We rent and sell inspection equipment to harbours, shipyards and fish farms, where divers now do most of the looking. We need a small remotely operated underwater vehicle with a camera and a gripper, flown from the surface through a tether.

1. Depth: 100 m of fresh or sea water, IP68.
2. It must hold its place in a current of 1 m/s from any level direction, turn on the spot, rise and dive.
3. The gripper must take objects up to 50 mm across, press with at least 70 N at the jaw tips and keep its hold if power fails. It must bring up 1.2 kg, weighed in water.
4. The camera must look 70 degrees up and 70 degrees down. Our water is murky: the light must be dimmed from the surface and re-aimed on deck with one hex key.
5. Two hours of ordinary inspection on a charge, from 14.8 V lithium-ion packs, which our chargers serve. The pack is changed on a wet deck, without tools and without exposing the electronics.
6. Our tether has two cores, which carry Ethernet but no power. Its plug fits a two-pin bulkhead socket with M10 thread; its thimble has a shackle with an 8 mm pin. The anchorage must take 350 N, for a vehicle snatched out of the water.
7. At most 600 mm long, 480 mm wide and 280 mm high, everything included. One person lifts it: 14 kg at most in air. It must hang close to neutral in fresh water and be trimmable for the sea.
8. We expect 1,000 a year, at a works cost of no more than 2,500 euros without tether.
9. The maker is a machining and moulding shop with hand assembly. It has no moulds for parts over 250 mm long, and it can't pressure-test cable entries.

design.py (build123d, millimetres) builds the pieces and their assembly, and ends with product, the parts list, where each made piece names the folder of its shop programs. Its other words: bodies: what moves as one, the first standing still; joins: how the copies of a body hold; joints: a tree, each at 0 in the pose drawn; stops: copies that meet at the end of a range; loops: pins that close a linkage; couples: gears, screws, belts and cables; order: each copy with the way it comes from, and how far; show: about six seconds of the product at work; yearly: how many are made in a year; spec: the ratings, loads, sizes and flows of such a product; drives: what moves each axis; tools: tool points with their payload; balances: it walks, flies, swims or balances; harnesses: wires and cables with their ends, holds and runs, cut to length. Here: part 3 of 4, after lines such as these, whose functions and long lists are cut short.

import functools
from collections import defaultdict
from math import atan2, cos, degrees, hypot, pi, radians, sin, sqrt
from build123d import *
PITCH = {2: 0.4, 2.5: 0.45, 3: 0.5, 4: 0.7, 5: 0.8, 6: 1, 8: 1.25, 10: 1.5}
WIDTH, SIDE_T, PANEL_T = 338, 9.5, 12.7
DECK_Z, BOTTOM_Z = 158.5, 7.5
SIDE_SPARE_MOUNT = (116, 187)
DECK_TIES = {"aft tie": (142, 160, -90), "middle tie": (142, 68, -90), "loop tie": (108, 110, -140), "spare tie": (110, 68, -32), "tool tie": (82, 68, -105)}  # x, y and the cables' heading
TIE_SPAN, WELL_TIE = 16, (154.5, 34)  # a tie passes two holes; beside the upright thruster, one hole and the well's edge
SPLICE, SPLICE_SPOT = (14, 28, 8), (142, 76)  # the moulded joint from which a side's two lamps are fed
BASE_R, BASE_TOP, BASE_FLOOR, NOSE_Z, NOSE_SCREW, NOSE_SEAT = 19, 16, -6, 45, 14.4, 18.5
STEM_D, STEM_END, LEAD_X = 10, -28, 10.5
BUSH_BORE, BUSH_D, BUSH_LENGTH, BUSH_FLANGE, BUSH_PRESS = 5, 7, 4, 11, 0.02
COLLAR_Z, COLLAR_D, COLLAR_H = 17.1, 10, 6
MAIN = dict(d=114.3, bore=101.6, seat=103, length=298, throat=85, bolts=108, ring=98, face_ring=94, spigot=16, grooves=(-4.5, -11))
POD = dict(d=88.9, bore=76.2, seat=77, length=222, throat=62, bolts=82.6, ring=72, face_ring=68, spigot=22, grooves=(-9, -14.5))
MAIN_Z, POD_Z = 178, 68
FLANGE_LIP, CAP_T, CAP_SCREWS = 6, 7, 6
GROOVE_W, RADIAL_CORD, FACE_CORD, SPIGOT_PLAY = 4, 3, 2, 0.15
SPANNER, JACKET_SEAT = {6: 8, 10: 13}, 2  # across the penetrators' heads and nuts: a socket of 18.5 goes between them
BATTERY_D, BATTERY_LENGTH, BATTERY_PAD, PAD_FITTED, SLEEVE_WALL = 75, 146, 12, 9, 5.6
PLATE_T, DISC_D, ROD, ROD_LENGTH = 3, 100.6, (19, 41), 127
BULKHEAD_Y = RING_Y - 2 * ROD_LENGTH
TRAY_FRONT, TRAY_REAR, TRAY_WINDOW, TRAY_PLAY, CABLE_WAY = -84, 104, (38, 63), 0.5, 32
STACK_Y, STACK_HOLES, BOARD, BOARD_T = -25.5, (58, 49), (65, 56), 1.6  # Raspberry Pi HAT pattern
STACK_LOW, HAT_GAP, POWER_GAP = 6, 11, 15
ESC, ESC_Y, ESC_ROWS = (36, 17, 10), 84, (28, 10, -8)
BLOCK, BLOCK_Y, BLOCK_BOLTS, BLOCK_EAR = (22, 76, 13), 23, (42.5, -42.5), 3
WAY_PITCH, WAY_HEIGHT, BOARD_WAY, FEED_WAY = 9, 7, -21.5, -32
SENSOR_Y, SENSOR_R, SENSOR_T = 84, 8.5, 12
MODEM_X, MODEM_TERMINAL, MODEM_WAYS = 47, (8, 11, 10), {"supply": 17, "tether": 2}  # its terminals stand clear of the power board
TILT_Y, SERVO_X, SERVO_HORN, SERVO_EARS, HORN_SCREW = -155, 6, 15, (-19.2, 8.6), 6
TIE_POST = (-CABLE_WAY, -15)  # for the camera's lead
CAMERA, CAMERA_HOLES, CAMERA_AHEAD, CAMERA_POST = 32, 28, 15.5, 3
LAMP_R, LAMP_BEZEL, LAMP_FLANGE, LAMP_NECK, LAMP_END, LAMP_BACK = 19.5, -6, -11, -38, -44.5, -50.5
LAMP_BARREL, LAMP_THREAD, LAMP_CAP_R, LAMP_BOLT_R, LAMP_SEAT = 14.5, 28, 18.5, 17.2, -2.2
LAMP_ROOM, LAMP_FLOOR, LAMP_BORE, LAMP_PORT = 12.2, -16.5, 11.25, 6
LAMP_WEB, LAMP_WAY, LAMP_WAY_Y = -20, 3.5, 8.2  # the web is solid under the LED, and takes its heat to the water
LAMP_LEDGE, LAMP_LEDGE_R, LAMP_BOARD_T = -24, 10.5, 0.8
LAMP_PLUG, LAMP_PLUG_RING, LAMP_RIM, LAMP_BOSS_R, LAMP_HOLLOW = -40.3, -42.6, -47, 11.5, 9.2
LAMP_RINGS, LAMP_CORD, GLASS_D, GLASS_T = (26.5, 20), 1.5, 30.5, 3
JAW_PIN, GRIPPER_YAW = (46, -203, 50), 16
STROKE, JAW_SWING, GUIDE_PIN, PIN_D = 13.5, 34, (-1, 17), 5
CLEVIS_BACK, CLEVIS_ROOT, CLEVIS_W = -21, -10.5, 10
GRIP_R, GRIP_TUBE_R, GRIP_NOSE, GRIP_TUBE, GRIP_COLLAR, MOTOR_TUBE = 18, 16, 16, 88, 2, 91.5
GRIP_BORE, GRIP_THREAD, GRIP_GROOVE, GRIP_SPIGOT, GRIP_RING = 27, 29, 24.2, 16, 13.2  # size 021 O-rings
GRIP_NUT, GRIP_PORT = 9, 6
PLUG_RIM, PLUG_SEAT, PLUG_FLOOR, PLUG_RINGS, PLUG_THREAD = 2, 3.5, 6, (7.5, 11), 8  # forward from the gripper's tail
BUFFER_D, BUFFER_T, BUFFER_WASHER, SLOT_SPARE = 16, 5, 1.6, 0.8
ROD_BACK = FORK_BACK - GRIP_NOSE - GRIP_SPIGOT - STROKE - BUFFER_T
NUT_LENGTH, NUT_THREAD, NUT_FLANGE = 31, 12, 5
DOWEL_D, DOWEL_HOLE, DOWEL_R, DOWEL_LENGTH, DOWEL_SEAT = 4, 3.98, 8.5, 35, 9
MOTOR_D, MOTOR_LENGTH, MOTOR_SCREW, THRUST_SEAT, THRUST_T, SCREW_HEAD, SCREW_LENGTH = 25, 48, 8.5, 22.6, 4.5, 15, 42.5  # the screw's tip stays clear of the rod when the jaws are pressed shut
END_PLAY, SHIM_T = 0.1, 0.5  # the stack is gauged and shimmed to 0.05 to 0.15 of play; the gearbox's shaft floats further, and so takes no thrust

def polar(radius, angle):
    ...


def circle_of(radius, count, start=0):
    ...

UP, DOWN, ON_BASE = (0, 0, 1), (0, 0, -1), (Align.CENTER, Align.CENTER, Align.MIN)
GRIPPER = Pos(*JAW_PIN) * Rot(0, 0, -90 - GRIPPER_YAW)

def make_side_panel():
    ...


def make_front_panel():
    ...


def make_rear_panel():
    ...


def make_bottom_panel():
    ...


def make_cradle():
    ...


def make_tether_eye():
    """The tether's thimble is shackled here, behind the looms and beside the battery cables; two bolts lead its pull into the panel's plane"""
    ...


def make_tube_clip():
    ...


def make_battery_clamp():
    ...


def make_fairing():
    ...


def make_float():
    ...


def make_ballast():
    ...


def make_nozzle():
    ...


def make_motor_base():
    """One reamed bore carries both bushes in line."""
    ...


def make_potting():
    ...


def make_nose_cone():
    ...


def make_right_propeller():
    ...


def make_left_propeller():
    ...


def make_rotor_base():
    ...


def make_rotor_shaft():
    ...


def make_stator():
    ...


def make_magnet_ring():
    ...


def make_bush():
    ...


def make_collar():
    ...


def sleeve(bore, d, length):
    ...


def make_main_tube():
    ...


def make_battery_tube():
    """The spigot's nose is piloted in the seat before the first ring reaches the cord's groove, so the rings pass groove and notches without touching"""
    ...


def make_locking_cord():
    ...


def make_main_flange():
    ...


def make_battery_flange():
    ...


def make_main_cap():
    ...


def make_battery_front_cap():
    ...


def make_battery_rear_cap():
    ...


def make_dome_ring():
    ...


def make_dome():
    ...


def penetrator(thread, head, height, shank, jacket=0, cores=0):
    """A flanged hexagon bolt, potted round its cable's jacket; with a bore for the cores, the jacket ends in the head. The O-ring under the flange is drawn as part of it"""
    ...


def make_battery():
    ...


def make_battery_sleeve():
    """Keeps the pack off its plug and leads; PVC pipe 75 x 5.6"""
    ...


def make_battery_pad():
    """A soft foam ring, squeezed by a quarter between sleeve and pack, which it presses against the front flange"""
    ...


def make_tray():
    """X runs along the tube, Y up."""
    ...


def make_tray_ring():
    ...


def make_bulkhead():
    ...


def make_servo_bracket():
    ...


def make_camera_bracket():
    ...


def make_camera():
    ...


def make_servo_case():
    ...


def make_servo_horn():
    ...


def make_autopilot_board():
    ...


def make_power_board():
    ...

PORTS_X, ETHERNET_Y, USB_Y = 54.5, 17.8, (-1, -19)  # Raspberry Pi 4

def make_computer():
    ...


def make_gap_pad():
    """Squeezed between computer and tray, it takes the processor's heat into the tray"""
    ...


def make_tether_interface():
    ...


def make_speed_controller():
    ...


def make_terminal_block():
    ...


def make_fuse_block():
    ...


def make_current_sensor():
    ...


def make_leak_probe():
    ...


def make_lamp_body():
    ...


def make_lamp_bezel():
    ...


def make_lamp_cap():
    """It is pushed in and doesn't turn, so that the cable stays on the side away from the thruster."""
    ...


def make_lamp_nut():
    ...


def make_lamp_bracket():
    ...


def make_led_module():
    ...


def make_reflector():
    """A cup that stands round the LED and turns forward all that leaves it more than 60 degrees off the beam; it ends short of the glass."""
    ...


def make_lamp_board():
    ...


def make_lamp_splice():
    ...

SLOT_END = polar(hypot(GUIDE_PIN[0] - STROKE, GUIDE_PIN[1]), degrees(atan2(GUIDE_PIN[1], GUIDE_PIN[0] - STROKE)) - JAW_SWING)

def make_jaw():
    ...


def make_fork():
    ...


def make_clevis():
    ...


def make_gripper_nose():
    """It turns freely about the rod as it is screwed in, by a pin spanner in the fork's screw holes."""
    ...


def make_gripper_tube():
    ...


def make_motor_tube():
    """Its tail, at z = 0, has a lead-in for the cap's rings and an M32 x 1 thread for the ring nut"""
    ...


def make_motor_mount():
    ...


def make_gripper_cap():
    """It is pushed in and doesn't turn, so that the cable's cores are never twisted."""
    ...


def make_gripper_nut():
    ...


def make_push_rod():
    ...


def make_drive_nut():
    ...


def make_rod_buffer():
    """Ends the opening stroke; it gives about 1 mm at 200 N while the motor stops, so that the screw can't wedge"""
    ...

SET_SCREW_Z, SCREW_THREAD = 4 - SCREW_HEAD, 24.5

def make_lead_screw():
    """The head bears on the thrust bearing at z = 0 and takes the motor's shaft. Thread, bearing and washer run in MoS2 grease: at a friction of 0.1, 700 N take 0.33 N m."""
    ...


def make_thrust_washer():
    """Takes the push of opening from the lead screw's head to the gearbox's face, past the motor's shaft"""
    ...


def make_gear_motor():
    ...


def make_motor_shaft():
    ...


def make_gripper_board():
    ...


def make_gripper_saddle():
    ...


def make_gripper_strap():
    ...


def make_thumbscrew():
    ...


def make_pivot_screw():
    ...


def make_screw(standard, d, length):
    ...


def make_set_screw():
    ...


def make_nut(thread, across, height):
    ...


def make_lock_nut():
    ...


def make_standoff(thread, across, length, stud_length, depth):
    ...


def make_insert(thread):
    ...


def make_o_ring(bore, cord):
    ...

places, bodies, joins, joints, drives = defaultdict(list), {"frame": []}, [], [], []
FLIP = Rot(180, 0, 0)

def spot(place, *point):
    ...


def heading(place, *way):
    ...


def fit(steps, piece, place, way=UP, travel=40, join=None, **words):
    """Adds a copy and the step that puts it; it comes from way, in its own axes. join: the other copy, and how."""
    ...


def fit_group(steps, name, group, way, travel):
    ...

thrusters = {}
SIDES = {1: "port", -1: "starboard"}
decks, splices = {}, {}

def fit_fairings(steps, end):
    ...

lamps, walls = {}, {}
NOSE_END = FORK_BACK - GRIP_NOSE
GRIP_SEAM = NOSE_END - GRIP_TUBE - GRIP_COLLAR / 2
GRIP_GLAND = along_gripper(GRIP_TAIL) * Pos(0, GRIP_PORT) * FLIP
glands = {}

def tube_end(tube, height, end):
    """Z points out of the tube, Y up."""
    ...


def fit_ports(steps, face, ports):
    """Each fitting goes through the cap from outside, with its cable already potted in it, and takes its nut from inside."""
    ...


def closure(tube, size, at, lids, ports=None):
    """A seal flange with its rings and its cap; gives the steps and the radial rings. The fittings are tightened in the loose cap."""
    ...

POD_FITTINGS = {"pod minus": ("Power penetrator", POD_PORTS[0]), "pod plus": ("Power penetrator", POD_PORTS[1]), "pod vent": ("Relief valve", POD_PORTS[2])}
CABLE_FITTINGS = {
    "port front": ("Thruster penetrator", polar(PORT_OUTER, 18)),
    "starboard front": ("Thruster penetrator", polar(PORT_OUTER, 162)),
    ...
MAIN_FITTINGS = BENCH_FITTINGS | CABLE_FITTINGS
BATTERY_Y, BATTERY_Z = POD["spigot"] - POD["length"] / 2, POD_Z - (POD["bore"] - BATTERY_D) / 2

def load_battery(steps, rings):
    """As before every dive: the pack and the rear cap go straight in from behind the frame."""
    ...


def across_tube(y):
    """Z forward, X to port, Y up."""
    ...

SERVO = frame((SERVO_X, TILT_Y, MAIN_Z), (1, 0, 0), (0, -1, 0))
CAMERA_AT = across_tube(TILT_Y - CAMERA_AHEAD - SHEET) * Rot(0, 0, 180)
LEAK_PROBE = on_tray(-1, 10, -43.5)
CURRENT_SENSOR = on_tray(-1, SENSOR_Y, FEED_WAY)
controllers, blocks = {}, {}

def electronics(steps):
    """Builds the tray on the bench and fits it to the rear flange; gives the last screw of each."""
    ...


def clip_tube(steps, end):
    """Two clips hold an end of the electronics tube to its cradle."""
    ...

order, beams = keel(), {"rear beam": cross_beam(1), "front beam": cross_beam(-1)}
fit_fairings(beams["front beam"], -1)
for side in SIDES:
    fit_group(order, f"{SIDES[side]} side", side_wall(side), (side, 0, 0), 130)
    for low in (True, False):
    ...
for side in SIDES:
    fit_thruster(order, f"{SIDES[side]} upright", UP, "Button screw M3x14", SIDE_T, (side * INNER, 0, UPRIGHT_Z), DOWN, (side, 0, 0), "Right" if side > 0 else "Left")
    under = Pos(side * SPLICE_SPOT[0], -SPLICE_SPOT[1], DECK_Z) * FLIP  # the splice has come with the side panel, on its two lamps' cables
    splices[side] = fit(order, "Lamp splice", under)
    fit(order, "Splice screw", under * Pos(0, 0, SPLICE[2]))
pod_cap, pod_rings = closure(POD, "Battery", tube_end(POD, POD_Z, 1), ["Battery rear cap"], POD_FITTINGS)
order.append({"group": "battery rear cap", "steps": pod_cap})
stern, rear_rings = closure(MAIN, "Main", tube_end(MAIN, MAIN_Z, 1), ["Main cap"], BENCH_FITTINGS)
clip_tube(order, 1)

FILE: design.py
fit_ports(order, tube_end(MAIN, MAIN_Z, 1) * Pos(0, 0, FLANGE_LIP), CABLE_FITTINGS)
PORTS_DONE = order[-1]["put"][0]
PLATE_DONE, TRAY_DONE = electronics(order)
fit_fairings(order, 1)  # after the cores are screwed into their terminals
FRAME_DONE = order[-1]["put"][0]  # the cables are tied into looms now
main_tube = fit(order, "Main tube", across_tube(MAIN["length"] / 2), travel=400)
dome, front_rings = closure(MAIN, "Main", tube_end(MAIN, MAIN_Z, -1), ["Dome", "Dome ring"])
fit_group(order, "dome", dome, (0, -1, 0), 90)
joins.extend([ring, main_tube, "press"] for ring in rear_rings + front_rings)  # the tube slides off its rings for service
clip_tube(order, -1)
load_battery(order, pod_rings)

# ---------------------------------------------------------------- camera and gripper axes

FORWARD, TURNS = heading(GRIPPER, 1, 0, 0), 360 * STROKE / PITCH[6]
joints += [
    {"name": "camera tilt", "type": "hinge", "on": "frame", "moves": "camera", "at": spot(SERVO, 0, 0, 10), "axis": [1, 0, 0], "range": [-90, 90]},
    {"name": "gripper", "type": "hinge", "on": "frame", "moves": "lead screw", "at": spot(GRIPPER, GRIP_SEAM, 0, 0), "axis": heading(GRIPPER, -1, 0, 0), "range": [0, TURNS]},
    {"name": "rod", "type": "slide", "on": "frame", "moves": "push rod", "at": spot(GRIPPER, NOSE_END, 0, 0), "axis": FORWARD, "range": [0, STROKE]},
    *({"name": f"{name} jaw", "type": "hinge", "on": "push rod", "moves": f"{name} jaw", "at": list(JAW_PIN), "axis": [0, 0, side], "range": [0, JAW_SWING]} for side, name in SIDES.items()),
]

loops = [
    {"between": [f"{name} jaw", "frame"], "type": "slot", "axis": [0, 0, 1], "at": spot(GRIPPER, GUIDE_PIN[0], side * GUIDE_PIN[1], 0),
     "along": heading(GRIPPER, SLOT_END[0] - GUIDE_PIN[0], side * (SLOT_END[1] - GUIDE_PIN[1]), 0)}
    for side, name in SIDES.items()
]
drives += [
    {"joint": "camera tilt", "by": ["Tilt servo-1", "Servo horn-1"], "rated": 0.06, "peak": 0.18, "speed": 600},
    {"joint": "gripper", "by": ["Gear motor-1", "Gear motor shaft-1"], "rated": 0.17, "peak": 0.45, "speed": 500 * 6},  # peak: at the driver's limit of 3.3 A
]

# ---------------------------------------------------------------- wiring
# VBAT 14.8 V, 60 A without end and 132 A for 10 s: battery with its 70 A slow fuse, XT90, solid pins through both caps with PUR cables
#   between them. Plus ends at the fuse block to port; minus passes the current sensor and ends at the terminal block to starboard.
#   All six thrusters at their rating and all else take 123 A; the autopilot reads the sensor and cuts thrust back to the pack's limits.
#   From the blocks, each behind a fuse of its own:
#   six speed controllers (19 A each at rated torque, 25 A at peak, 25 A fuses), each with a three-core cable to its thruster
#   (15.5 A r.m.s. a core; these cables lie in the water, which cools them);
#   the power board (8.5 A, 10 A fuse), with 3 A fuses for the port lamps and the starboard lamps, 4 A for the gripper
#   (3.3 A at its driver's limit, on latching Nano-Fit plugs of 6 A; a resettable fuse guards the motor),
#   and 2 A for the converter and the tether interface, whose pair ends at the tether socket.
# +5V, 3 A: the power board's converter, link cable, autopilot board; from there the computer, the tilt servo and, by USB, the camera.
# +3V3: from the computer, for the autopilot board, the depth sensor, the current sensor and the leak probe.
# The autopilot board gives the pulses for thrusters, tilt, lamps and gripper; DISARM from the topside cuts all of them.

THRUSTER_CABLE, BATTERY_CABLE, TOOL_CABLE, TOOL_CORES = 6.3, 9, 4.5, 3.3
PACK_AMPS, CONTROLLER_AMPS, PHASE_AMPS, BOARD_AMPS, GRIPPER_AMPS = 60, 19, 15.5, 8.5, 3.3
POLES = {1: ("plus", "VBAT", "red"), -1: ("minus", "GND", "black")}  # by the side of their block
M10_BOLT, M6_BOLT = (10, 16, 16, 14), (6, 10, 10, 6)  # thread, head, its height, shank
CAP_Y, POD_CAP_Y = (tube["length"] / 2 + FLANGE_LIP + CAP_T for tube in (MAIN, POD))
JACKET_Y, LOOM_Z = 143, 150.5
TIE_DROPS = {"aft tie": 8, "middle tie": 6, "loop tie": 5, "spare tie": 3.5, "tool tie": 2.6}  # from the panel to the middle of the bundle
SERVICE_LOOP = [(3, 88, 8), (-9, 92, 19), (-21, 94, 4), (-11, 96, -18), (8, 99, -19)]  # slack to plug the pack in while the cap is off
LAMP_SLACK = [(0, 0, -9), (-1.5, 5, -14), (-8, 8, -15), (-14, 4, -13.5)]  # from the penetrator, to plug in while the cap is off
GRIPPER_SLACK = [(0, -1, -10), (4, -2, -15), (9, 3, -18), (8, 12, -18), (0, 16, -17), (-8, 11, -14), (-8, 9, -8), (-4, 9, -4.5)]  # to plug in with the cap laid aside
AFT, AHEAD = [0, 1, 0], [0, -1, 0]
PHASES, TOOL_COLOURS = {"A": "green", "B": "white", "C": "blue"}, ("red", "black", "yellow")
harnesses = []


def harness(name, after):
    harnesses.append({"name": name, "after": after, "ends": {}, "holds": {}, "runs": [], "wires": [], "cables": []})
    return harnesses[-1]


def inside(x, y, w):
    return [x, y, MAIN_Z + w]


def led(side, *points):
    return [[side * x, y, z] for x, y, z in points]


def socket(board, ref, **words):
    return {"board": board, "ref": ref, **words}


def wire_end(on, by, at, out, pitch=None, **words):
    return {"on": on, "by": by, "at": list(at), "out": list(out), **({"row": list(UP), "pitch": pitch} if pitch else {}), **words}


def run(loom, start, end, *points, **words):
    lengths = next((lengths for name, lengths in FREE_LENGTHS.items() if loom["name"].endswith(name)), {})
    between = ">".join(name.removeprefix("port ").removeprefix("starboard ") for name in (start, end))
    loom["runs"].append({"via": [start, lengths.get(f"{start}>{end}") or lengths.get(between, 0), *points, end], **words})


def connect(loom, start, end, size, cores, first=1):
    """cores: net, colour and amps, from pin 1 of the end onward."""
    loom["wires"] += [[net, f"{start}.{first + k}", f"{end}.{k + 1}", f"{size} {colour}", amps] for k, (net, colour, amps) in enumerate(cores)]


def cable(loom, start, end, kind, d, cores):
    loom["cables"].append({"kind": kind, "d": d, "from": start, "to": end, "cores": [[net, str(k + 1), str(k + 1), colour, amps] for k, (net, colour, amps) in enumerate(cores)]})


def link(name, start, end, size, cores, *points, after=PLATE_DONE, **words):
    """A short lead on the tray; most are fitted on the bench."""
    loom = harness(name, after)
    loom["ends"] = {"a": start, "b": end}
    run(loom, "a", "b", *(inside(*point) for point in points), **words)
    connect(loom, "a", "b", size, cores)
    return loom


def through_cap(loom, name, end, size, cores, *points):
    """A cable's way from its penetrator in the main cap to the tray."""
    u, w = MAIN_FITTINGS[name][1]
    loom["holds"][f"{name} gland"] = {"by": glands[name], "at": inside(u, CAP_Y, w), "along": AFT, "after": glands[name]}
    loom["ends"].update({f"{name} jacket": {"by": "strip", "at": inside(u, JACKET_Y, w), "along": AFT}, f"{name} feed": {**end, "after": TRAY_DONE}})
    run(loom, f"{name} feed", f"{name} jacket", *points)
    run(loom, f"{name} jacket", f"{name} gland")
    connect(loom, f"{name} feed", f"{name} jacket", size, cores)


def into_tool(loom, name, gland, at, board, *slack):
    """A cable's jacket ends in its penetrator, whose head stands on at; its cores go on in a loop to a plug on the lamp's or the gripper's board."""
    loom["ends"][name] = {"by": "strip", "at": spot(at, 0, 0, JACKET_SEAT + 2), "along": heading(at, *UP)}
    for hold, z in (("head", M6_BOLT[2] - 1), ("shank", 1 - M6_BOLT[3])):  # the resin fills both
        loom["holds"][f"{name} {hold}"] = {"by": gland, "at": spot(at, 0, 0, z), "along": heading(at, *UP)}
    loom["ends"][f"{name} plug"] = socket(board, "J1", after=board, fitted_in_place=True, mm2=0.34)  # with the contacts for AWG24 to 22
    run(loom, f"{name} head", name)
    run(loom, name, f"{name} shank")
    run(loom, f"{name} shank", f"{name} plug", *(spot(at, *point) for point in slack))


def splice_end(side, across, end):
    return wire_end(splices[side], "mould", (side * (SPLICE_SPOT[0] + across), end * SPLICE[1] / 2 - SPLICE_SPOT[1], DECK_Z - SPLICE[2] / 2), (0, end, 0))


def tool_cores(rail, signal, amps):
    return list(zip((rail, "GND", signal), TOOL_COLOURS, (amps, amps, 0.01)))


def side_loom(side):
    """The cables of one side's thrusters and lamps, tied under both centre panels and led along the side panel past the upright thruster; to port also the gripper's, which drops behind that thruster."""
    hand, loom_x = SIDES[side], DECK_TIES["aft tie"][0]
    loom = harness(f"{hand.title()} loom", FRAME_DONE)
    for name, point, along in (("stern", (84, 207, 145), [side, 0, 0]), ("aft fork", (loom_x, 148, LOOM_Z), AHEAD), ("middle fork", (loom_x, 96, LOOM_Z), AHEAD), ("fore fork", (149, -44, 152.5), [-0.3 * side, -1, 0])):
        loom["holds"][name] = {"at": led(side, point)[0], "along": along}
    for name, (x, y, turn) in DECK_TIES.items():
        if side > 0 or name != "tool tie":
            at, along = led(side, (x, y, DECK_Z - TIE_DROPS[name]), (*polar(1, turn), 0))
            loom["holds"][name] = {"tie": decks[side, 1], "at": at, "along": along}
    for name, end in (("well tie", 1), ("fore tie", -1)):
        loom["holds"][name] = {"tie": decks[side, end], "at": [side * (WELL_TIE[0] - 2.5), end * WELL_TIE[1], DECK_Z - TIE_DROPS["middle tie"]], "along": [0.3 * side * end, -1, 0]}
    run(loom, "stern", "aft tie", *led(side, (112, 202, 144)), cover="spiral")
    trunk = ["aft tie", "aft fork", "middle fork", "middle tie", "well tie", "fore tie", "fore fork"]
    for start, end in zip(trunk, trunk[1:]):
        run(loom, start, end)
    run(loom, "aft fork", "loop tie", *led(side, (130, 126, 152)))
    run(loom, "loop tie", "spare tie", *led(side, (96, 88, 153)))
    for name, fork, arch, way in (
        ("front", "fore fork", [(35, 198, 183), (46, 209, 162), (62, 208, 148)], [(144, -68, 143), (142, -92, 125)]),
        ("upright", "middle fork", [(15, 199, 184), (35, 210, 166), (60, 208, 149)], [(139, 72, 146), (133, 50, 132), (128, 26, 120), (123, 5, 132)]),
        ("rear", "spare tie", [(17, 200, 166), (42, 209, 154)], [(130, 67, 147), (143, 82, 130), (140, 104, 120)]),
    ):
        name = f"{hand} {name}"
        (at, stator, _), (controller, w) = thrusters[name], controllers[name]
        cores = [(f"{name} {phase}", colour, PHASE_AMPS) for phase, colour in PHASES.items()]
        through_cap(loom, name, wire_end(controller, "screw", inside(side * 7, ESC_Y + ESC[0] / 2, w), AFT, 5), "AWG16", cores)
        run(loom, f"{name} gland", "stern", *led(side, *arch))
        loom["ends"][name] = wire_end(stator, "solder", spot(at, LEAD_X, 0, BASE_FLOOR), heading(at, *UP), 2, row=heading(at, *AFT), after=stator)
        loom["holds"][f"{name} resin"] = {"by": "glue", "on": stator.replace("Stator", "Potting"), "at": spot(at, LEAD_X, 0, BASE_TOP - 5), "along": heading(at, *UP), "after": stator.replace("Stator", "Potting")}
        run(loom, fork, f"{name} resin", *led(side, *way))
        run(loom, f"{name} resin", name)
        cable(loom, f"{name} jacket", name, "3x1.3 PUR cable", THRUSTER_CABLE, cores)
    name, rail = f"{hand} lamps", "LAMP1" if side > 0 else "LAMP2"
    through_cap(loom, name, socket("Power board-1", "J3" if side > 0 else "J2", fitted_in_place=True, keyed="labels; the two lamp circuits are alike"), "AWG22", tool_cores(rail, "LIGHT", 2),
                *([] if side > 0 else [inside(-14, 120, -18), inside(12, 110, -20), inside(29, 80, -12)]))
    run(loom, f"{name} gland", "stern", *led(side, (36, 198, 164), (52, 210, 154)))
    loom["ends"]["splice"] = splice_end(side, 3, 1)
    run(loom, "fore fork", "splice")
    cable(loom, f"{name} jacket", "splice", "3x0.34 PUR cable", TOOL_CABLE, tool_cores(f"{rail}>LAMP", "LIGHT", 2))
    if side > 0:
        cores = tool_cores("TOOL", "GRIP", GRIPPER_AMPS)
        through_cap(loom, "gripper", socket("Power board-1", "J4", fitted_in_place=True), "AWG22", cores, inside(8, 122, -19), inside(27, 90, -4))
        run(loom, "gripper gland", "stern", [6, 198, 147], [28, 209, 148])
        into_tool(loom, "tool", glands["gripper tool"], GRIP_GLAND, "Gripper board-1", *GRIPPER_SLACK)
        connect(loom, "tool", "tool plug", "AWG22", cores)
        run(loom, "loop tie", "tool tie", [92, 91, 154])
        run(loom, "tool tie", "tool head", [79, 52, 145], [88, 48, 120], [106, 52, 95], [117, 47, 70])
        cable(loom, "gripper jacket", "tool", "3x0.34 PUR cable", TOOL_CABLE, cores)


def lamp_leads(side):
    """From the splice to each lamp's driver, and from there to its LED."""
    for level, across, way in (("lower", -3, [(143, -112, 146), (152, -126, 120), (151, -128, 88), (146, -138, 66)]), ("upper", 3, [(148, -106, 147), (158, -117, 139), (171, -117, 151)])):
        name, cores = f"{SIDES[side]} {level} lamp", tool_cores("LAMP", "LIGHT", 1)
        (at, board, gland, emitter), loom = lamps[name], harness(f"{name.capitalize()} cable", FRAME_DONE)
        loom["ends"]["splice"] = splice_end(side, across, -1)
        into_tool(loom, "lamp", gland, at * Pos(LAMP_PORT, 0, LAMP_BACK) * FLIP, board, *LAMP_SLACK)
        if level == "upper":
            loom["holds"]["tie"] = {"tie": walls[side], "at": [side * (WIDTH / 2 + 2.6), -SIDE_SPARE_MOUNT[0], SIDE_SPARE_MOUNT[1]], "along": list(UP)}
            run(loom, "tie", "lamp head", *led(side, (175, -118, 215), (182, -132, 234)))
        run(loom, "splice", "tie" if level == "upper" else "lamp head", *led(side, *way))
        cable(loom, "splice", "lamp", "3x0.2 PUR cable", TOOL_CABLE, cores)
        connect(loom, "lamp", "lamp plug", "AWG24", cores)
        loom = harness(f"{name.capitalize()} LED", board)  # long enough to solder before the board goes in
        loom["ends"] = {"LED": wire_end(emitter, "lead", spot(at, 0, LAMP_WAY_Y, LAMP_FLOOR), heading(at, *DOWN), 0.9, row=heading(at, 1, 0, 0)), "driver": socket(board, "J2", out=heading(at, *UP))}
        run(loom, "LED", "driver", *(spot(at, *polar(7.5, turn), (LAMP_WEB + LAMP_LEDGE) / 2) for turn in (55, 0, -55)))
        connect(loom, "LED", "driver", "AWG26 PTFE", [("CATHODE", "black", 1), ("ANODE", "red", 1)])


def block_end(side, w):
    """A way of the block on that side."""
    return wire_end(blocks[side], "screw", inside(side * (PLATE_T / 2 + WAY_HEIGHT), BLOCK_Y + BLOCK[0] / 2, w), AFT)


def modem_end(name):
    return wire_end("Tether interface-1", "screw", inside(14, STACK_Y - MODEM_X - MODEM_TERMINAL[0] / 2, MODEM_WAYS[name]), AHEAD, 3.5)


def battery_leads():
    """Silicone wire stays in the dry; between the caps each pole is a PUR cable that comes potted onto its two pins.
    Their loop lets the battery cap out behind the frame and aside; they are taped together at its crown, where each braces the other against the thrusters' wash."""
    pack, wet = harness("Battery leads", "Battery sleeve-1"), harness("Battery cables", PORTS_DONE)
    wet["holds"]["crown"] = {"at": [0, 252, 96], "along": list(UP)}
    pack["ends"]["pack"] = {"on": "Battery-1", "by": "XT90", "at": [0, BATTERY_Y + BATTERY_LENGTH + 4, BATTERY_Z], "out": AFT, "row": [-1, 0, 0], "amps": PACK_AMPS}
    head, shank = M10_BOLT[2:]
    for pin, (side, (name, net, colour)) in enumerate(POLES.items(), 1):
        (u, w), (pod_u, pod_w), core = MAIN_FITTINGS[name][1], POD_FITTINGS[f"pod {name}"][1], [(net, colour, PACK_AMPS)]
        pack["ends"][name] = wire_end(glands[f"pod {name}"], "solder", (pod_u, POD_CAP_Y - shank, POD_Z + pod_w), AHEAD, after=glands[f"pod {name}"])
        run(pack, "pack", name, *([side * x, y, POD_Z + side * z] for x, y, z in SERVICE_LOOP))
        connect(pack, "pack", name, "8 mm2 silicone", core, pin)
        wet["ends"][f"pod {name}"] = wire_end(glands[f"pod {name}"], "mould", (pod_u, POD_CAP_Y + head, POD_Z + pod_w), AFT, after=glands[f"pod {name}"])
        wet["ends"][name] = wire_end(glands[name], "mould", inside(u, CAP_Y + head, w), AFT)
        run(wet, f"pod {name}", "crown", *led(side, (17, 172, 52), (12, 205, 42), (4, 238, 55)))
        run(wet, "crown", name, *led(side, (6, 238, 138), (16, 205, 152)))
        cable(wet, f"pod {name}", name, "1x16 PUR cable", BATTERY_CABLE, core)
        way = [(side * (PLATE_T / 2 + SENSOR_R), SENSOR_Y + k * SENSOR_T, FEED_WAY) for k in (1, -1)]
        link(f"Battery {name} feed", wire_end(glands[name], "solder", inside(u, CAP_Y - shank, w), AHEAD, after=glands[name]), block_end(side, FEED_WAY), "8 mm2 silicone", core, *way, after=TRAY_DONE)


def branch_leads(pole):
    """From one block to the six speed controllers; those for the other side pass the tray's window."""
    name, net, colour = POLES[pole]
    middle = sum(TRAY_WINDOW) / 2
    for side in SIDES:
        for row in ("front", "upright", "rear"):
            controller, w = controllers[f"{SIDES[side]} {row}"]
            w += side * pole * WAY_PITCH / 2
            way = (side * 13, middle, w) if side == pole else (0, middle + 3, w + 3 * pole)
            lead = wire_end(controller, "lead", inside(side * 5, ESC_Y - ESC[0] / 2, w), AHEAD)
            link(f"{SIDES[side].title()} {row} {name} {'near' if side == pole else 'far'} branch", block_end(pole, w), lead, "AWG16 silicone", [(net, colour, CONTROLLER_AMPS)], way)


def board_supply():
    loom = harness("Power board supply", PLATE_DONE)
    loom["ends"]["board"] = socket("Power board-1", "J1", by="screw")
    for pin, (side, way) in enumerate(((1, [(17, 44, -20), (28, 32, -6)]), (-1, [(0, 46, -22), (20, 49, -19), (31, 33, -5)])), 1):
        name, net, colour = POLES[side]
        loom["ends"][name] = block_end(side, BOARD_WAY)
        run(loom, name, "board", *(inside(*point) for point in way))
        connect(loom, "board", name, "AWG18 silicone", [(net, colour, BOARD_AMPS)], pin)


def tether_pair():
    loom, (u, w) = harness("Tether pair", TRAY_DONE), MAIN_FITTINGS["tether"][1]
    loom["ends"] = {"socket": wire_end(glands["tether"], "lead", inside(u, CAP_Y - M10_BOLT[3], w), AHEAD, 2), "modem": modem_end("tether")}
    for name, y in (("aft tape", ESC_Y), ("fore tape", -50)):
        loom["holds"][name] = {"by": "tape", "on": "Tray-1", "at": inside(PLATE_T / 2 + 1.4, y, 42), "along": AHEAD}
    run(loom, "socket", "aft tape", cover="twisted")
    run(loom, "aft tape", "fore tape", inside(10, BLOCK_Y, 42), cover="twisted")
    run(loom, "fore tape", "modem", inside(6, -84, 30), inside(10, -92, 10), cover="twisted")
    connect(loom, "socket", "modem", "AWG26", [("TETHER+", "blue", 0.05), ("TETHER-", "white", 0.05)])


def pulse_leads(side):
    """The three speed controllers' pulse leads, in one plug."""
    loom = harness(f"{SIDES[side].title()} pulses", PLATE_DONE)
    loom["ends"]["plug"] = socket("Autopilot board-1", "J2" if side > 0 else "J3", keyed="labels")
    loom["holds"]["fork"] = {"at": inside(23, 58, -10), "along": list(DOWN)} if side > 0 else {"at": inside(-23, 44, 8), "along": AHEAD}
    run(loom, "fork", "plug", *([inside(14, 57, -22), inside(-12, 56, -22), inside(-27, 42, -6), inside(-27, 26, 11)] if side > 0 else []))
    for k, name in enumerate(("front", "upright", "rear")):
        controller, w = controllers[f"{SIDES[side]} {name}"]
        loom["ends"][name] = wire_end(controller, "lead", inside(side * (PLATE_T / 2 + 7), ESC_Y - 10, w), (side, 0, 0), 1.2)
        run(loom, name, "fork")
        connect(loom, "plug", name, "AWG28", [(f"PWM{k + (1 if side > 0 else 4)}", "yellow", 0.01), ("GND", "black", 0.01)], 2 * k + 1)


def camera_lead():
    loom = harness("Camera lead", TRAY_DONE)
    loom["ends"]["computer"] = {"on": "Computer-1", "by": "USB-A", "at": inside(-PORT_X - 5, PORT_Y, USB_Y[1]), "out": AHEAD, "row": list(UP)}
    loom["ends"]["camera"] = {"on": "Camera-1", "by": "JST GH 4", "at": spot(CAMERA_AT, CAMERA / 2, 0, CAMERA_POST + 2.8), "out": [-1, 0, 0], "row": list(UP)}
    loom["holds"]["bulkhead"] = {"tie": "Tray spacer-5", "at": inside(TIE_POST[0], BULKHEAD_Y - PLATE_T - 3.5, TIE_POST[1] + 5), "along": AHEAD}
    run(loom, "computer", "bulkhead", cover="twisted")
    run(loom, "bulkhead", "camera", inside(-36, -152, -6), inside(-33, -170, -2), cover="twisted")
    connect(loom, "computer", "camera", "AWG30 flex", [("USB5V", "red", 0.25), ("D-", "white", 0.01), ("D+", "green", 0.01), ("GND", "black", 0.25)])


FREE_LENGTHS = {  # of each run, between its ends and holds, by the last words of its harness's name; both sides are alike unless a side is named
    "loom": {
        "front feed>front jacket": 54, "upright feed>upright jacket": 42, "rear feed>rear jacket": 42, "gripper feed>gripper jacket": 165,
        "port lamps feed>port lamps jacket": 140, "starboard lamps feed>starboard lamps jacket": 185,
        **{f"{name} jacket>{name} gland": CAP_Y - JACKET_Y for name in MAIN_FITTINGS},
        "front gland>stern": 110, "upright gland>stern": 125, "rear gland>stern": 120, "lamps gland>stern": 100, "gripper gland>stern": 125,
        "aft tie>aft fork": 12, "aft fork>middle fork": 52, "middle fork>middle tie": 28.3,
        "stern>aft tie": 86, "middle tie>well tie": 35.8, "well tie>fore tie": 70, "fore tie>fore fork": 10.4, "fore fork>splice": 18.7,
        "aft fork>loop tie": 55.5, "loop tie>spare tie": 53, "loop tie>tool tie": 50.5, "tool tie>tool head": 140,
        "fore fork>front resin": 94, "middle fork>upright resin": 140, "spare tie>rear resin": 125, **{f"{name} resin>{name}": 15 for name in ("front", "upright", "rear")},
        "tool head>tool": 5, "tool>tool shank": 9, "tool shank>tool plug": 80,
    },
    "lamp cable": {"splice>lamp head": 143, "splice>tie": 96, "tie>lamp head": 92, "lamp head>lamp": 5, "lamp>lamp shank": 9, "lamp shank>lamp plug": 33},  # with slack for the lamps' swing
    "lamp LED": {"LED>driver": 29},
    "Battery leads": {"pack>plus": 120, "pack>minus": 120},
    "Battery cables": {"pod plus>crown": 150, "pod minus>crown": 150, "crown>plus": 112, "crown>minus": 112},
    "feed": {"a>b": 120},
    "near branch": {"a>b": 33},
    "far branch": {"a>b": 36},
    "Port pulses": {"fork>plug": 115, "front>fork": 55, "upright>fork": 33, "rear>fork": 24},
    "Starboard pulses": {"fork>plug": 36, "front>fork": 45, "upright>fork": 38, "rear>fork": 45},
    "Power board supply": {"plus>board": 65, "minus>board": 90},
    "Tether pair": {"socket>aft tape": 70, "aft tape>fore tape": 140, "fore tape>modem": 80},
    "Interface supply": {"a>b": 95},
    "Current lead": {"a>b": 115},
    "Depth lead": {"a>b": 150},
    "Leak lead": {"a>b": 60},
    "Board link": {"a>b": 150},
    "Servo lead": {"a>b": 111},
    "Patch lead": {"a>b": 70},
    "Camera lead": {"computer>bulkhead": 35, "bulkhead>camera": 61},
}
PORT_X, PORT_Y = PLATE_T / 2 + STACK_LOW + BOARD_T + 6.8, STACK_Y - PORTS_X
battery_leads()
for side in SIDES:
    side_loom(side)
    lamp_leads(side)
    pulse_leads(side)
    branch_leads(side)
board_supply()
tether_pair()
link("Interface supply", socket("Power board-1", "J6"), modem_end("supply"), "AWG22", [("VIN", "red", 0.2), ("GND", "black", 0.2)], (28, -22, 36), (24, -60, 32), (18, -85, 24))
link("Current lead", socket("Autopilot board-1", "J8"), wire_end("Current sensor-1", "lead", spot(CURRENT_SENSOR, SENSOR_T / 2, 3, 2 * SENSOR_R - 2.5), AHEAD, 1), "AWG28", [("+3V3", "red", 0.01), ("ISENSE", "white", 0.01), ("GND", "black", 0.01)],
     (-35, -18, -4), (-33, 15, -16), (-22, 50, -27))
link("Depth lead", socket("Autopilot board-1", "J4"), wire_end(glands["depth"], "lead", inside(MAIN_FITTINGS["depth"][1][0], CAP_Y - 18, MAIN_FITTINGS["depth"][1][1]), AHEAD, 1.2), "AWG28", [("+3V3", "red", 0.01), ("SCL", "green", 0.01), ("SDA", "white", 0.01), ("GND", "black", 0.01)], after=TRAY_DONE)
link("Leak lead", socket("Autopilot board-1", "J5"), wire_end("Leak probe-1", "lead", spot(LEAK_PROBE, 7, 0, 2), AHEAD, 1.2), "AWG28", [("PROBE", "red", 0.01), ("WET", "black", 0.01)], (-36, -13, -26), (-28, -12, -33), (-10, -8, -37))
link("Board link", socket("Power board-1", "J5"), socket("Autopilot board-1", "J1"), "AWG22 silicone", [("+5V", "red", 2), ("GND", "black", 2), ("LIGHT", "yellow", 0.01), ("GRIP", "orange", 0.01), ("VSENSE", "white", 0.01)],
     (29, -84, 8), (14, -98, 4), (-20, -96, 2), (-38, -80, 4), (-42, -60, 8))
link("Servo lead", socket("Autopilot board-1", "J6"), wire_end("Tilt servo-1", "lead", spot(SERVO, -14, 0, -15.9), (-1, 0, 0), 1), "AWG28", [("TILT", "orange", 0.01), ("+5V", "red", 0.3), ("GND", "brown", 0.3)],
     (-36, -58, -10), (-35, -90, -7), (-27, -126, 2), (-24, -139, 1), after=TRAY_DONE)
patch = link("Patch lead", *({"on": on, "by": "RJ45", "at": inside(side * PORT_X, PORT_Y, -side * ETHERNET_Y), "out": AHEAD, "row": list(UP)} for side, on in ((-1, "Computer-1"), (1, "Tether interface-1"))), "", [], (0, -121, 0))
patch["cables"].append({"kind": "Cat6 slim patch cable", "d": 3, "from": "a", "to": "b", "amps": 0.1})
camera_lead()

# ---------------------------------------------------------------- pieces

ALUMINIUM, BLACK, YELLOW = "aluminium 6061-T6", "#2b2b2d plastic", "#f2ee12 plastic"
ANODISED, BLUE = "#26262a anodised", "#2aa9cf anodised"
THRUSTER_MOTOR = "frameless outer-rotor brushless motor 35 mm, epoxy-sealed for flooded running, 6-20 V 25 A 350 W"
GRIPPER_MOTOR = "brushed gear motor 25 mm, 20:1, 12 V, 500 rpm, 0.7 N m at stall, shaft with 0.3 mm of end float"
TILT_SERVO = "digital micro servo 5 V, 0.18 N m, 180 degrees, with tapped two-arm horn"


def made(folder, material, finish):
    return {"folder": folder, "material": material, "finish": finish}


def thread(male, d, start, end):
    return {"male": male, "d": d, "pitch": PITCH.get(d, 1), "from": list(start), "to": list(end)}


def unit(name, material, finish, grams, *threads):
    return {"bought": name, "material": material, "finish": finish, "grams": grams, "threads": list(threads)}


def standoff(d, length, stud_length, depth, *look):
    ends = thread(True, d, (0, 0, 0), (0, 0, -stud_length)), thread(False, d, (0, 0, length), (0, 0, length - depth))
    return unit(f"hexagon standoff M{d} x {length}, male-female", *look, *ends)


def stainless(name):
    # Screws that go into metal have a nylon locking patch, and made threads get threadlocker
    return {"bought": name, "material": "stainless steel 316", "finish": "stainless steel"}


def on_axis(male, d, start, end):
    return thread(male, d, (0, 0, start), (0, 0, end))


M10, M6 = on_axis(True, 10, 0, -M10_BOLT[3]), on_axis(True, 6, 0, -M6_BOLT[3])
THREADS = {  # those by which made pieces screw together
    "Lamp body": [on_axis(True, LAMP_THREAD, LAMP_END, LAMP_NECK - 1.5)],
    "Lamp nut": [on_axis(False, LAMP_THREAD, LAMP_NECK, LAMP_RIM + 2)],
    "Gripper nose": [on_axis(True, GRIP_THREAD, -GRIP_NOSE - 7, -GRIP_NOSE - 2)],
    "Gripper tube": [on_axis(False, GRIP_THREAD, way * GRIP_TUBE / 2, way * (GRIP_TUBE / 2 - 7)) for way in (1, -1)],
    "Motor mount": [on_axis(True, GRIP_THREAD, way * (GRIP_COLLAR / 2 + 7), way * (GRIP_COLLAR / 2 + 2)) for way in (1, -1)],
    "Motor tube": [on_axis(False, GRIP_THREAD, MOTOR_TUBE, MOTOR_TUBE - 7), on_axis(True, 2 * GRIP_TUBE_R, 0, PLUG_THREAD)],
    "Gripper nut": [on_axis(False, 2 * GRIP_TUBE_R, GRIP_NUT, PLUG_RIM + 2)],
    "Push rod": [on_axis(True, 6, CLEVIS_BACK + 9, CLEVIS_BACK + 2), on_axis(True, 8, ROD_BACK - 9, ROD_BACK - 2)],
    "Drive nut": [on_axis(False, 8, 0, -11), on_axis(False, 6, -NUT_LENGTH, NUT_THREAD - NUT_LENGTH)],
    "Lead screw": [on_axis(True, 6, SCREW_LENGTH, SCREW_LENGTH - SCREW_THREAD)],
    "Clevis": [thread(False, 6, (CLEVIS_BACK, 0, 0), (CLEVIS_ROOT, 0, 0))],
}
pieces = {
    "Side panel": made("side_panel", "HDPE", BLACK),
    "Front panel": made("front_panel", "HDPE", BLACK),
    "Rear panel": made("rear_panel", "HDPE", BLACK),
    "Bottom panel": made("bottom_panel", "HDPE", BLACK),
    "Cradle": made("cradle", ALUMINIUM, ANODISED),
    "Tube clip": made("tube_clip", "stainless steel 316", "blackened steel"),
    "Battery clamp": made("battery_clamp", ALUMINIUM, ANODISED),
    "Fairing": made("fairing", "ASA", YELLOW),
    "Float": made("float", "foam", "#d8cfa8 foam"),  # rigid closed-cell PVC foam of 150 kg/m3
    "Nozzle": made("nozzle", "PC", BLACK),
    "Motor base": made("motor_base", "PC", BLACK),
    "Nose cone": made("nose_cone", "PC", BLACK),
    "Right propeller": made("right_propeller", "PC", YELLOW),
    "Left propeller": made("left_propeller", "PC", YELLOW),
    "Rotor base": made("rotor_base", ALUMINIUM, ANODISED),
    "Rotor shaft": made("rotor_shaft", "stainless steel 316", "stainless steel"),
    "Main tube": made("main_tube", "acrylic", "clear"),
    "Battery tube": made("battery_tube", "acrylic", "clear"),
    "Main flange": made("main_flange", ALUMINIUM, ANODISED),
    "Battery flange": made("battery_flange", ALUMINIUM, ANODISED),
    "Main cap": made("main_cap", ALUMINIUM, ANODISED),
    "Battery front cap": made("battery_front_cap", ALUMINIUM, ANODISED),
    "Battery rear cap": made("battery_rear_cap", ALUMINIUM, ANODISED),
    "Dome ring": made("dome_ring", ALUMINIUM, ANODISED),
    "Dome": made("dome", "PC", "clear"),
    "Battery sleeve": made("battery_sleeve", "PVC", "dark grey plastic"),
    "Battery pad": made("battery_pad", "foam", "black foam"),
    "Tray": made("tray", "aluminium 5052-H32", ANODISED),
    "Tray ring": made("tray_ring", "ABS", BLACK),
    "Bulkhead": made("bulkhead", "ABS", BLACK),
    "Servo bracket": made("servo_bracket", "stainless steel 304", "stainless steel"),
    "Camera bracket": made("camera_bracket", "aluminium 5052-H32", ANODISED),
    "Autopilot board": made("autopilot_board", "FR4", "blue plastic"),
    "Power board": made("power_board", "FR4", "blue plastic"),
    "Lamp body": made("lamp_body", ALUMINIUM, ANODISED),
    "Lamp bezel": made("lamp_bezel", ALUMINIUM, "#5e5e63 anodised"),
    "Lamp cap": made("lamp_cap", ALUMINIUM, ANODISED),
    "Lamp bracket": made("lamp_bracket", "aluminium 6063-T6", ANODISED),
    "Reflector": made("reflector", "PC", "white plastic"),
    "Lamp board": made("lamp_board", "FR4", "white plastic"),
    "Jaw": made("jaw", "acetal (POM)", BLACK),
    "Fork": made("fork", ALUMINIUM, ANODISED),
    "Clevis": made("clevis", ALUMINIUM, BLUE),
    "Gripper nose": made("gripper_nose", ALUMINIUM, ANODISED),
    "Gripper tube": made("gripper_tube", ALUMINIUM, ANODISED),
    "Motor mount": made("motor_mount", ALUMINIUM, ANODISED),
    "Gripper cap": made("gripper_cap", ALUMINIUM, ANODISED),
    "Push rod": made("push_rod", "stainless steel 316", "stainless steel"),
    "Drive nut": made("drive_nut", "phosphor bronze", "bronze"),
    "Lead screw": made("lead_screw", "stainless steel 303", "stainless steel"),
    "Thrust washer": made("thrust_washer", "phosphor bronze", "bronze"),
    "Gripper board": made("gripper_board", "FR4", "green plastic"),
    "Gripper saddle": made("gripper_saddle", "acetal (POM)", BLACK),
    "Gripper strap": made("gripper_strap", "acetal (POM)", BLACK),
    "Rod buffer": made("rod_buffer", "rubber NBR", "black rubber"),
    "Lamp nut": made("lamp_nut", ALUMINIUM, ANODISED),
    "Tether eye": made("tether_eye", "stainless steel 316", "stainless steel"),
    "Motor tube": made("motor_tube", ALUMINIUM, ANODISED),
    "Gripper nut": made("gripper_nut", ALUMINIUM, ANODISED),
    "Stator": unit(THRUSTER_MOTOR, "steel and copper in epoxy", "dark green plastic", 62),
    "Magnet ring": unit(THRUSTER_MOTOR, "steel and magnets in epoxy", "black paint", 50),
    "Potting": unit("marine epoxy potting resin, 10 ml", "resin", BLACK, 11),
    "Bush": unit("flanged plain bush 5 x 7 x 4, flange 11, plastic", "acetal (POM)", "grey plastic", 0.3),
    "Shaft collar": unit("shaft collar DIN 705 A 5, stainless", "stainless steel 316", "stainless steel", 2.6, thread(False, 3, (-COLLAR_D / 2, 0, COLLAR_H / 2), (-BUSH_BORE / 2, 0, COLLAR_H / 2))),
    "Thruster penetrator": unit("cable penetrator M10 with face seal, supplied potted on its 6.3 mm cable and pressure-tested", ALUMINIUM, BLUE, 8, M10),
    "Power penetrator": unit("single-pole power penetrator M10, 80 A, with sealed solid pin and face seal, supplied potted on each end of its PUR cable and pressure-tested", ALUMINIUM, BLUE, 12, M10),
    "Signal penetrator": unit("cable penetrator M10 with face seal, supplied potted on its 4.5 mm cable and pressure-tested", ALUMINIUM, BLUE, 8, M10),
    "Vent plug": unit("enclosure vent M10 with plug and seals", ALUMINIUM, BLUE, 10, M10),
    "Relief valve": unit("enclosure vent M10 with pressure relief plug, 0.7 bar, and seals", ALUMINIUM, BLUE, 10, M10),
    "Depth sensor": unit("depth and temperature sensor 30 bar, I2C, 3.3 V, M10, with face seal", ALUMINIUM, "#c0281e anodised", 10, M10),
    "Tether socket": unit("subsea bulkhead socket M10, 2 pins, with face seal and blanking cap", ALUMINIUM, ANODISED, 14, M10),
    "Tool penetrator": unit("cable penetrator M6 with face seal, shank bored 3.3 for the cores, supplied potted on its 4.5 mm cable and pressure-tested", ALUMINIUM, BLUE, 2, M6),
    "Penetrator nut": unit("slim bulkhead nut M10, 13 across flats", "stainless steel 316", "stainless steel", 2.9, on_axis(False, 10, 0, 5)),
    "Locking cord": unit("nylon locking cord 2 mm with pull tab, for 3 inch enclosures", "PA6", BLACK, 1),
    "Lamp splice": unit("moulded subsea Y-splice for three 4.5 mm PUR cables, 3 cores", "resin", BLACK, 4),
    "LED module": unit("white power LED 12 V 12 W, 7 x 7, on a round copper-core board, with leads", "copper", "#e6e8a0 plastic", 6),
    "Battery": unit("lithium-ion battery pack 14.8 V 18 Ah, 60 A without end, 132 A for 10 s, with 70 A slow fuse, protection board, thermistor and XT90 socket", "lithium cells in PVC", "#20242c plastic", 1150),
    "Speed controller": unit("sensorless brushless speed controller 7-26 V 30 A, reversing", "FR4", "#23282e plastic", 16),
    "Terminal block": unit("single-pole distribution terminal block 100 A, 1 x 16 mm2 and 7 x 4 mm2", "PA6 V0", BLACK, 45),
    "Fuse block": unit("single-pole distribution fuse block 100 A, 1 x 16 mm2 and 7 x 4 mm2, with mini blade fuses, 6 x 25 A and 10 A", "PA6 V0", "#c0281e plastic", 50),
    "Current sensor": unit("Hall-effect current sensor 200 A, 3.3 V, 9 mm window, with lead", "PA6 V0", BLACK, 8),
    "Computer": unit("single-board computer Raspberry Pi 4, 5 V 6 W", "FR4", "dark green plastic", 46),
    "Gap pad": unit("soft thermal gap pad 30 x 30 x 7, 5 W/mK, self-adhesive on one side", "silicone", "grey rubber", 19),
    "Tether interface": unit("two-wire Ethernet tether modem 7-28 V 2.5 W", "FR4", "#23282e plastic", 38),
    "Leak probe": unit("leak probe with sponge tip and lead", "FR4", "blue plastic", 1),
    "Camera": unit("low-light USB camera module 1080p, 5 V 1 W, with lens and spacers", "FR4", BLACK, 17),
    "Tilt servo": unit(TILT_SERVO, "PA6-GF30", BLACK, 12.7),
    "Servo horn": unit(TILT_SERVO, ALUMINIUM, ANODISED, 1.5, *(thread(False, 2, (0, y, SERVO_HORN), (0, y, 12.4)) for y in (-HORN_SCREW, HORN_SCREW))),
    "Lamp glass": unit("toughened glass disc 30.5 x 3", "glass", "clear", 5.5),
    "Gear motor": unit(GRIPPER_MOTOR, "steel", "steel", 86, *(thread(False, 3, (x, y, 0), (x, y, -7)) for x, y in circle_of(MOTOR_SCREW, 2))),
    "Gear motor shaft": unit(GRIPPER_MOTOR, "steel C45", "steel", 1.2),
    "Thrust bearing": unit("thrust ball bearing F6-12M, 6 x 12 x 4.5", "bearing steel 100Cr6", "steel", 2.2),
    "Bearing shim": unit("shim rings DIN 988, 6 x 12, picked in steps of 0.1 from 0.1 to 0.9 thick", "spring steel", "steel", 0.3),
    "Rod seal": unit("X-ring size 204, 9.1 x 3.5, nitrile 70A", "rubber NBR", "black rubber", 0.5),
    "Pivot screw": unit("low-head shoulder screw 5 x 16, M4 x 5", "stainless steel 316", "stainless steel", 3.6, on_axis(True, 4, -16, -21)),

    "Thumbscrew": unit("slotted thumb screw M4 x 20", ALUMINIUM, BLUE, 3, thread(True, 4, (0, 0, 0), (0, 0, -20))),
    "Ballast": unit("coated lead ballast weight 200 g", "lead", "dark grey paint", 200),
    "Clip spacer": unit("spacer sleeve 3.2 x 6 x 10", ALUMINIUM, ANODISED, 0.6),
    "Tray rod": standoff(3, ROD_LENGTH, 8, 10, ALUMINIUM, BLUE, 9),
    "Tray standoff": standoff(2.5, STACK_LOW, 5.8, 4, "brass C360", "brass", 1),
    "Long standoff": standoff(2.5, POWER_GAP, 4.5, 6, "brass C360", "brass", 2.6),
    "Hat standoff": standoff(2.5, HAT_GAP, 4.5, 6, "brass C360", "brass", 2),
    "Tray spacer": unit("hexagon standoff M2.5 x 6, female-female, 5 across flats, brass", "brass C360", "brass", 0.9, thread(False, 2.5, (0, 0, 0), (0, 0, STACK_LOW))),
    "Button screw M3x8": stainless("ISO7380 M3x8"),
    "Button screw M3x10": stainless("ISO7380 M3x10"),
    "Button screw M3x14": stainless("ISO7380 M3x14"),
    "Button screw M3x16": stainless("ISO7380 M3x16"),
    "Button screw M4x12": stainless("ISO7380 M4x12"),
    "Button screw M4x20": stainless("ISO7380 M4x20"),
    "Button screw M5x20": stainless("ISO7380 M5x20"),
    "Button screw M5x25": stainless("ISO7380 M5x25"),
    "Cap screw M2x4": stainless("ISO4762 M2x4"),
    "Cap screw M2x5": stainless("ISO4762 M2x5"),
    "Cap screw M2x8": stainless("ISO4762 M2x8"),
    "Cap screw M3x12": stainless("ISO4762 M3x12"),
    "Cap screw M3x14": stainless("ISO4762 M3x14"),
    "Cap screw M3x16": stainless("ISO4762 M3x16"),
    "Cap screw M3x20": stainless("ISO4762 M3x20"),
    "Cap screw M3x40": stainless("ISO4762 M3x40"),
    "Board screw": stainless("ISO4762 M2.5x6"),
    "Thruster screw": stainless("TAPPING 2.2x9.5"),
    "Fairing screw": stainless("TAPPING 2.9x22"),
    "Ballast screw": stainless("TAPPING 4.2x13"),
    "Splice screw": stainless("TAPPING 4.2x19"),
    "Set screw": stainless("ISO4026 M3x4"),
    "Nut M2": stainless("ISO4032 M2"),
    "Lock nut M3": stainless("ISO10511 M3"),
    "Lock nut M5": stainless("ISO7040 M5"),
    "Washer M5": stainless("ISO7089 M5"),
    "Buffer washer": stainless("ISO7089 M8"),
    "Guide dowel": stainless("ISO2338 4x35"),
    "Insert M3": {"bought": "INSERT M3x4"},
    "Insert M4": {"bought": "INSERT M4x8"},
    "Insert M5": {"bought": "INSERT M5x10"},
    "Main radial O-ring": {"bought": "ORING 96x3", "material": "rubber NBR"},  # the radial rings are drawn stretched
    "Main face O-ring": {"bought": "ORING 94x2", "material": "rubber NBR"},
    "Battery radial O-ring": {"bought": "ORING 70x3", "material": "rubber NBR"},
    "Battery face O-ring": {"bought": "ORING 68x2", "material": "rubber NBR"},
    "Glass O-ring": {"bought": "ORING 26.5x1.5", "material": "rubber NBR"},
    "Cushion O-ring": {"bought": "ORING 27x1.8", "material": "rubber NBR"},
    "Lamp cap O-ring": {"bought": "ORING 20x1.5", "material": "rubber NBR"},
    "Gripper O-ring": {"bought": "ORING 23.5x1.8", "material": "rubber NBR"},
}
for piece, threads in THREADS.items():
    pieces[piece]["threads"] = threads


def placed(piece, shape):
    return [place * shape for place in places[piece]]


if __name__ == "__main__":
    assembly = Compound(children=[
        *placed("Side panel", make_side_panel()),  # Side panel
        *placed("Front panel", make_front_panel()),  # Front panel
        *placed("Rear panel", make_rear_panel()),  # Rear panel
        *placed("Bottom panel", make_bottom_panel()),  # Bottom panel
        *placed("Cradle", make_cradle()),  # Cradle
        *placed("Tube clip", make_tube_clip()),  # Tube clip
        *placed("Battery clamp", make_battery_clamp()),  # Battery clamp
        *placed("Fairing", make_fairing()),  # Fairing
        *placed("Float", make_float()),  # Float
        *placed("Nozzle", make_nozzle()),  # Nozzle
        *placed("Motor base", make_motor_base()),  # Motor base
        *placed("Nose cone", make_nose_cone()),  # Nose cone
        *placed("Right propeller", make_right_propeller()),  # Right propeller
        *placed("Left propeller", make_left_propeller()),  # Left propeller
        *placed("Rotor base", make_rotor_base()),  # Rotor base
        *placed("Rotor shaft", make_rotor_shaft()),  # Rotor shaft
        *placed("Main tube", make_main_tube()),  # Main tube
        *placed("Battery tube", make_battery_tube()),  # Battery tube
        *placed("Main flange", make_main_flange()),  # Main flange
        *placed("Battery flange", make_battery_flange()),  # Battery flange
        *placed("Main cap", make_main_cap()),  # Main cap
        *placed("Battery front cap", make_battery_front_cap()),  # Battery front cap
        *placed("Battery rear cap", make_battery_rear_cap()),  # Battery rear cap
        *placed("Dome ring", make_dome_ring()),  # Dome ring
        *placed("Dome", make_dome()),  # Dome
        *placed("Battery sleeve", make_battery_sleeve()),  # Battery sleeve
        *placed("Battery pad", make_battery_pad()),  # Battery pad
        *placed("Tray", make_tray()),  # Tray
        *placed("Tray ring", make_tray_ring()),  # Tray ring
        *placed("Bulkhead", make_bulkhead()),  # Bulkhead
        *placed("Servo bracket", make_servo_bracket()),  # Servo bracket
        *placed("Camera bracket", make_camera_bracket()),  # Camera bracket
        *placed("Autopilot board", make_autopilot_board()),  # Autopilot board
        *placed("Power board", make_power_board()),  # Power board
        *placed("Lamp body", make_lamp_body()),  # Lamp body
        *placed("Lamp bezel", make_lamp_bezel()),  # Lamp bezel
        *placed("Lamp cap", make_lamp_cap()),  # Lamp cap
        *placed("Lamp bracket", make_lamp_bracket()),  # Lamp bracket
        *placed("Reflector", make_reflector()),  # Reflector
        *placed("Lamp board", make_lamp_board()),  # Lamp board
        *placed("Jaw", make_jaw()),  # Jaw
        *placed("Fork", make_fork()),  # Fork
        *placed("Clevis", make_clevis()),  # Clevis
        *placed("Gripper nose", make_gripper_nose()),  # Gripper nose
        *placed("Gripper tube", make_gripper_tube()),  # Gripper tube
        *placed("Motor mount", make_motor_mount()),  # Motor mount
        *placed("Gripper cap", make_gripper_cap()),  # Gripper cap
        *placed("Push rod", make_push_rod()),  # Push rod
        *placed("Drive nut", make_drive_nut()),  # Drive nut
        *placed("Lead screw", make_lead_screw()),  # Lead screw
        *placed("Thrust washer", make_thrust_washer()),  # Thrust washer
        *placed("Gripper board", make_gripper_board()),  # Gripper board
        *placed("Gripper saddle", make_gripper_saddle()),  # Gripper saddle
        *placed("Gripper strap", make_gripper_strap()),  # Gripper strap
        *placed("Rod buffer", make_rod_buffer()),  # Rod buffer
        *placed("Lamp nut", make_lamp_nut()),  # Lamp nut
        *placed("Tether eye", make_tether_eye()),  # Tether eye
        *placed("Motor tube", make_motor_tube()),  # Motor tube
        *placed("Gripper nut", make_gripper_nut()),  # Gripper nut
        *placed("Stator", make_stator()),  # Stator
        *placed("Magnet ring", make_magnet_ring()),  # Magnet ring
        *placed("Potting", make_potting()),  # Potting
        *placed("Bush", make_bush()),  # Bush
        *placed("Shaft collar", make_collar()),  # Shaft collar
        *placed("Thruster penetrator", penetrator(*M10_BOLT, THRUSTER_CABLE)),  # Thruster penetrator
        *placed("Power penetrator", penetrator(*M10_BOLT)),  # Power penetrator
        *placed("Signal penetrator", penetrator(*M10_BOLT, TOOL_CABLE)),  # Signal penetrator
        *placed("Vent plug", penetrator(*M10_BOLT)),  # Vent plug
        *placed("Relief valve", penetrator(*M10_BOLT)),  # Relief valve
        *placed("Depth sensor", penetrator(10, 16, 10, 18)),  # Depth sensor
        *placed("Tether socket", penetrator(10, 16, 30, 14)),  # Tether socket
        *placed("Tool penetrator", penetrator(*M6_BOLT, TOOL_CABLE, TOOL_CORES)),  # Tool penetrator
        *placed("Locking cord", make_locking_cord()),  # Locking cord
        *placed("Lamp splice", make_lamp_splice()),  # Lamp splice
        *placed("LED module", make_led_module()),  # LED module
        *placed("Battery", make_battery()),  # Battery
        *placed("Speed controller", make_speed_controller()),  # Speed controller
        *placed("Terminal block", make_terminal_block()),  # Terminal block
        *placed("Fuse block", make_fuse_block()),  # Fuse block
        *placed("Current sensor", make_current_sensor()),  # Current sensor
        *placed("Computer", make_computer()),  # Computer
        *placed("Gap pad", make_gap_pad()),  # Gap pad
        *placed("Tether interface", make_tether_interface()),  # Tether interface
        *placed("Leak probe", make_leak_probe()),  # Leak probe
        *placed("Camera", make_camera()),  # Camera
        *placed("Tilt servo", make_servo_case()),  # Tilt servo
        *placed("Servo horn", make_servo_horn()),  # Servo horn
        *placed("Lamp glass", sleeve(0, GLASS_D, GLASS_T)),  # Lamp glass
        *placed("Gear motor", make_gear_motor()),  # Gear motor
        *placed("Gear motor shaft", make_motor_shaft()),  # Gear motor shaft
        *placed("Thrust bearing", sleeve(6.05, 12, THRUST_T)),  # Thrust bearing
        *placed("Bearing shim", sleeve(6.1, 11.9, SHIM_T)),  # Bearing shim
        *placed("Rod seal", make_o_ring(9.1, 3.5)),  # Rod seal
        *placed("Pivot screw", make_pivot_screw()),  # Pivot screw
        *placed("Thumbscrew", make_thumbscrew()),  # Thumbscrew
        *placed("Ballast", make_ballast()),  # Ballast
        *placed("Clip spacer", sleeve(3.2, 6, 10)),  # Clip spacer
        *placed("Tray rod", make_standoff(3, 5.5, ROD_LENGTH, 8, 10)),  # Tray rod
        *placed("Tray standoff", make_standoff(2.5, 5, STACK_LOW, 5.8, 4)),  # Tray standoff
        *placed("Long standoff", make_standoff(2.5, 5, POWER_GAP, 4.5, 6)),  # Long standoff
        *placed("Hat standoff", make_standoff(2.5, 5, HAT_GAP, 4.5, 6)),  # Hat standoff
        *placed("Tray spacer", make_nut(2.5, 5, STACK_LOW)),  # Tray spacer
        *placed("Button screw M3x8", make_screw("ISO7380", 3, 8)),  # Button screw M3x8
        *placed("Button screw M3x10", make_screw("ISO7380", 3, 10)),  # Button screw M3x10
        *placed("Button screw M3x14", make_screw("ISO7380", 3, 14)),  # Button screw M3x14
        *placed("Button screw M3x16", make_screw("ISO7380", 3, 16)),  # Button screw M3x16
        *placed("Button screw M4x12", make_screw("ISO7380", 4, 12)),  # Button screw M4x12
        *placed("Button screw M4x20", make_screw("ISO7380", 4, 20)),  # Button screw M4x20
        *placed("Button screw M5x20", make_screw("ISO7380", 5, 20)),  # Button screw M5x20
        *placed("Button screw M5x25", make_screw("ISO7380", 5, 25)),  # Button screw M5x25
        *placed("Cap screw M2x4", make_screw("ISO4762", 2, 4)),  # Cap screw M2x4
        *placed("Cap screw M2x5", make_screw("ISO4762", 2, 5)),  # Cap screw M2x5
        *placed("Cap screw M2x8", make_screw("ISO4762", 2, 8)),  # Cap screw M2x8
        *placed("Cap screw M3x12", make_screw("ISO4762", 3, 12)),  # Cap screw M3x12
        *placed("Cap screw M3x14", make_screw("ISO4762", 3, 14)),  # Cap screw M3x14
        *placed("Cap screw M3x16", make_screw("ISO4762", 3, 16)),  # Cap screw M3x16
        *placed("Cap screw M3x20", make_screw("ISO4762", 3, 20)),  # Cap screw M3x20
        *placed("Cap screw M3x40", make_screw("ISO4762", 3, 40)),  # Cap screw M3x40
        *placed("Board screw", make_screw("ISO4762", 2.5, 6)),  # Board screw
        *placed("Thruster screw", make_screw("TAPPING", 2.2, 9.5)),  # Thruster screw
        *placed("Fairing screw", make_screw("TAPPING", 2.9, 22)),  # Fairing screw
        *placed("Ballast screw", make_screw("TAPPING", 4.2, 13)),  # Ballast screw
        *placed("Splice screw", make_screw("TAPPING", 4.2, 19)),  # Splice screw
        *placed("Set screw", make_set_screw()),  # Set screw
        *placed("Nut M2", make_nut(2, 4, 1.6)),  # Nut M2
        *placed("Lock nut M3", make_nut(3, 5.5, 4)),  # Lock nut M3
        *placed("Lock nut M5", make_lock_nut()),  # Lock nut M5
        *placed("Washer M5", sleeve(5.3, 10, 1)),  # Washer M5
        *placed("Penetrator nut", make_nut(10, SPANNER[10], 5)),  # Penetrator nut
        *placed("Buffer washer", sleeve(8.4, BUFFER_D, BUFFER_WASHER)),  # Buffer washer
        *placed("Guide dowel", sleeve(0, DOWEL_D, DOWEL_LENGTH)),  # Guide dowel
        *placed("Insert M3", make_insert(3)),  # Insert M3
        *placed("Insert M4", make_insert(4)),  # Insert M4
        *placed("Insert M5", make_insert(5)),  # Insert M5
        *placed("Main radial O-ring", make_o_ring(MAIN["ring"], RADIAL_CORD)),  # Main radial O-ring
        *placed("Main face O-ring", make_o_ring(MAIN["face_ring"], FACE_CORD)),  # Main face O-ring
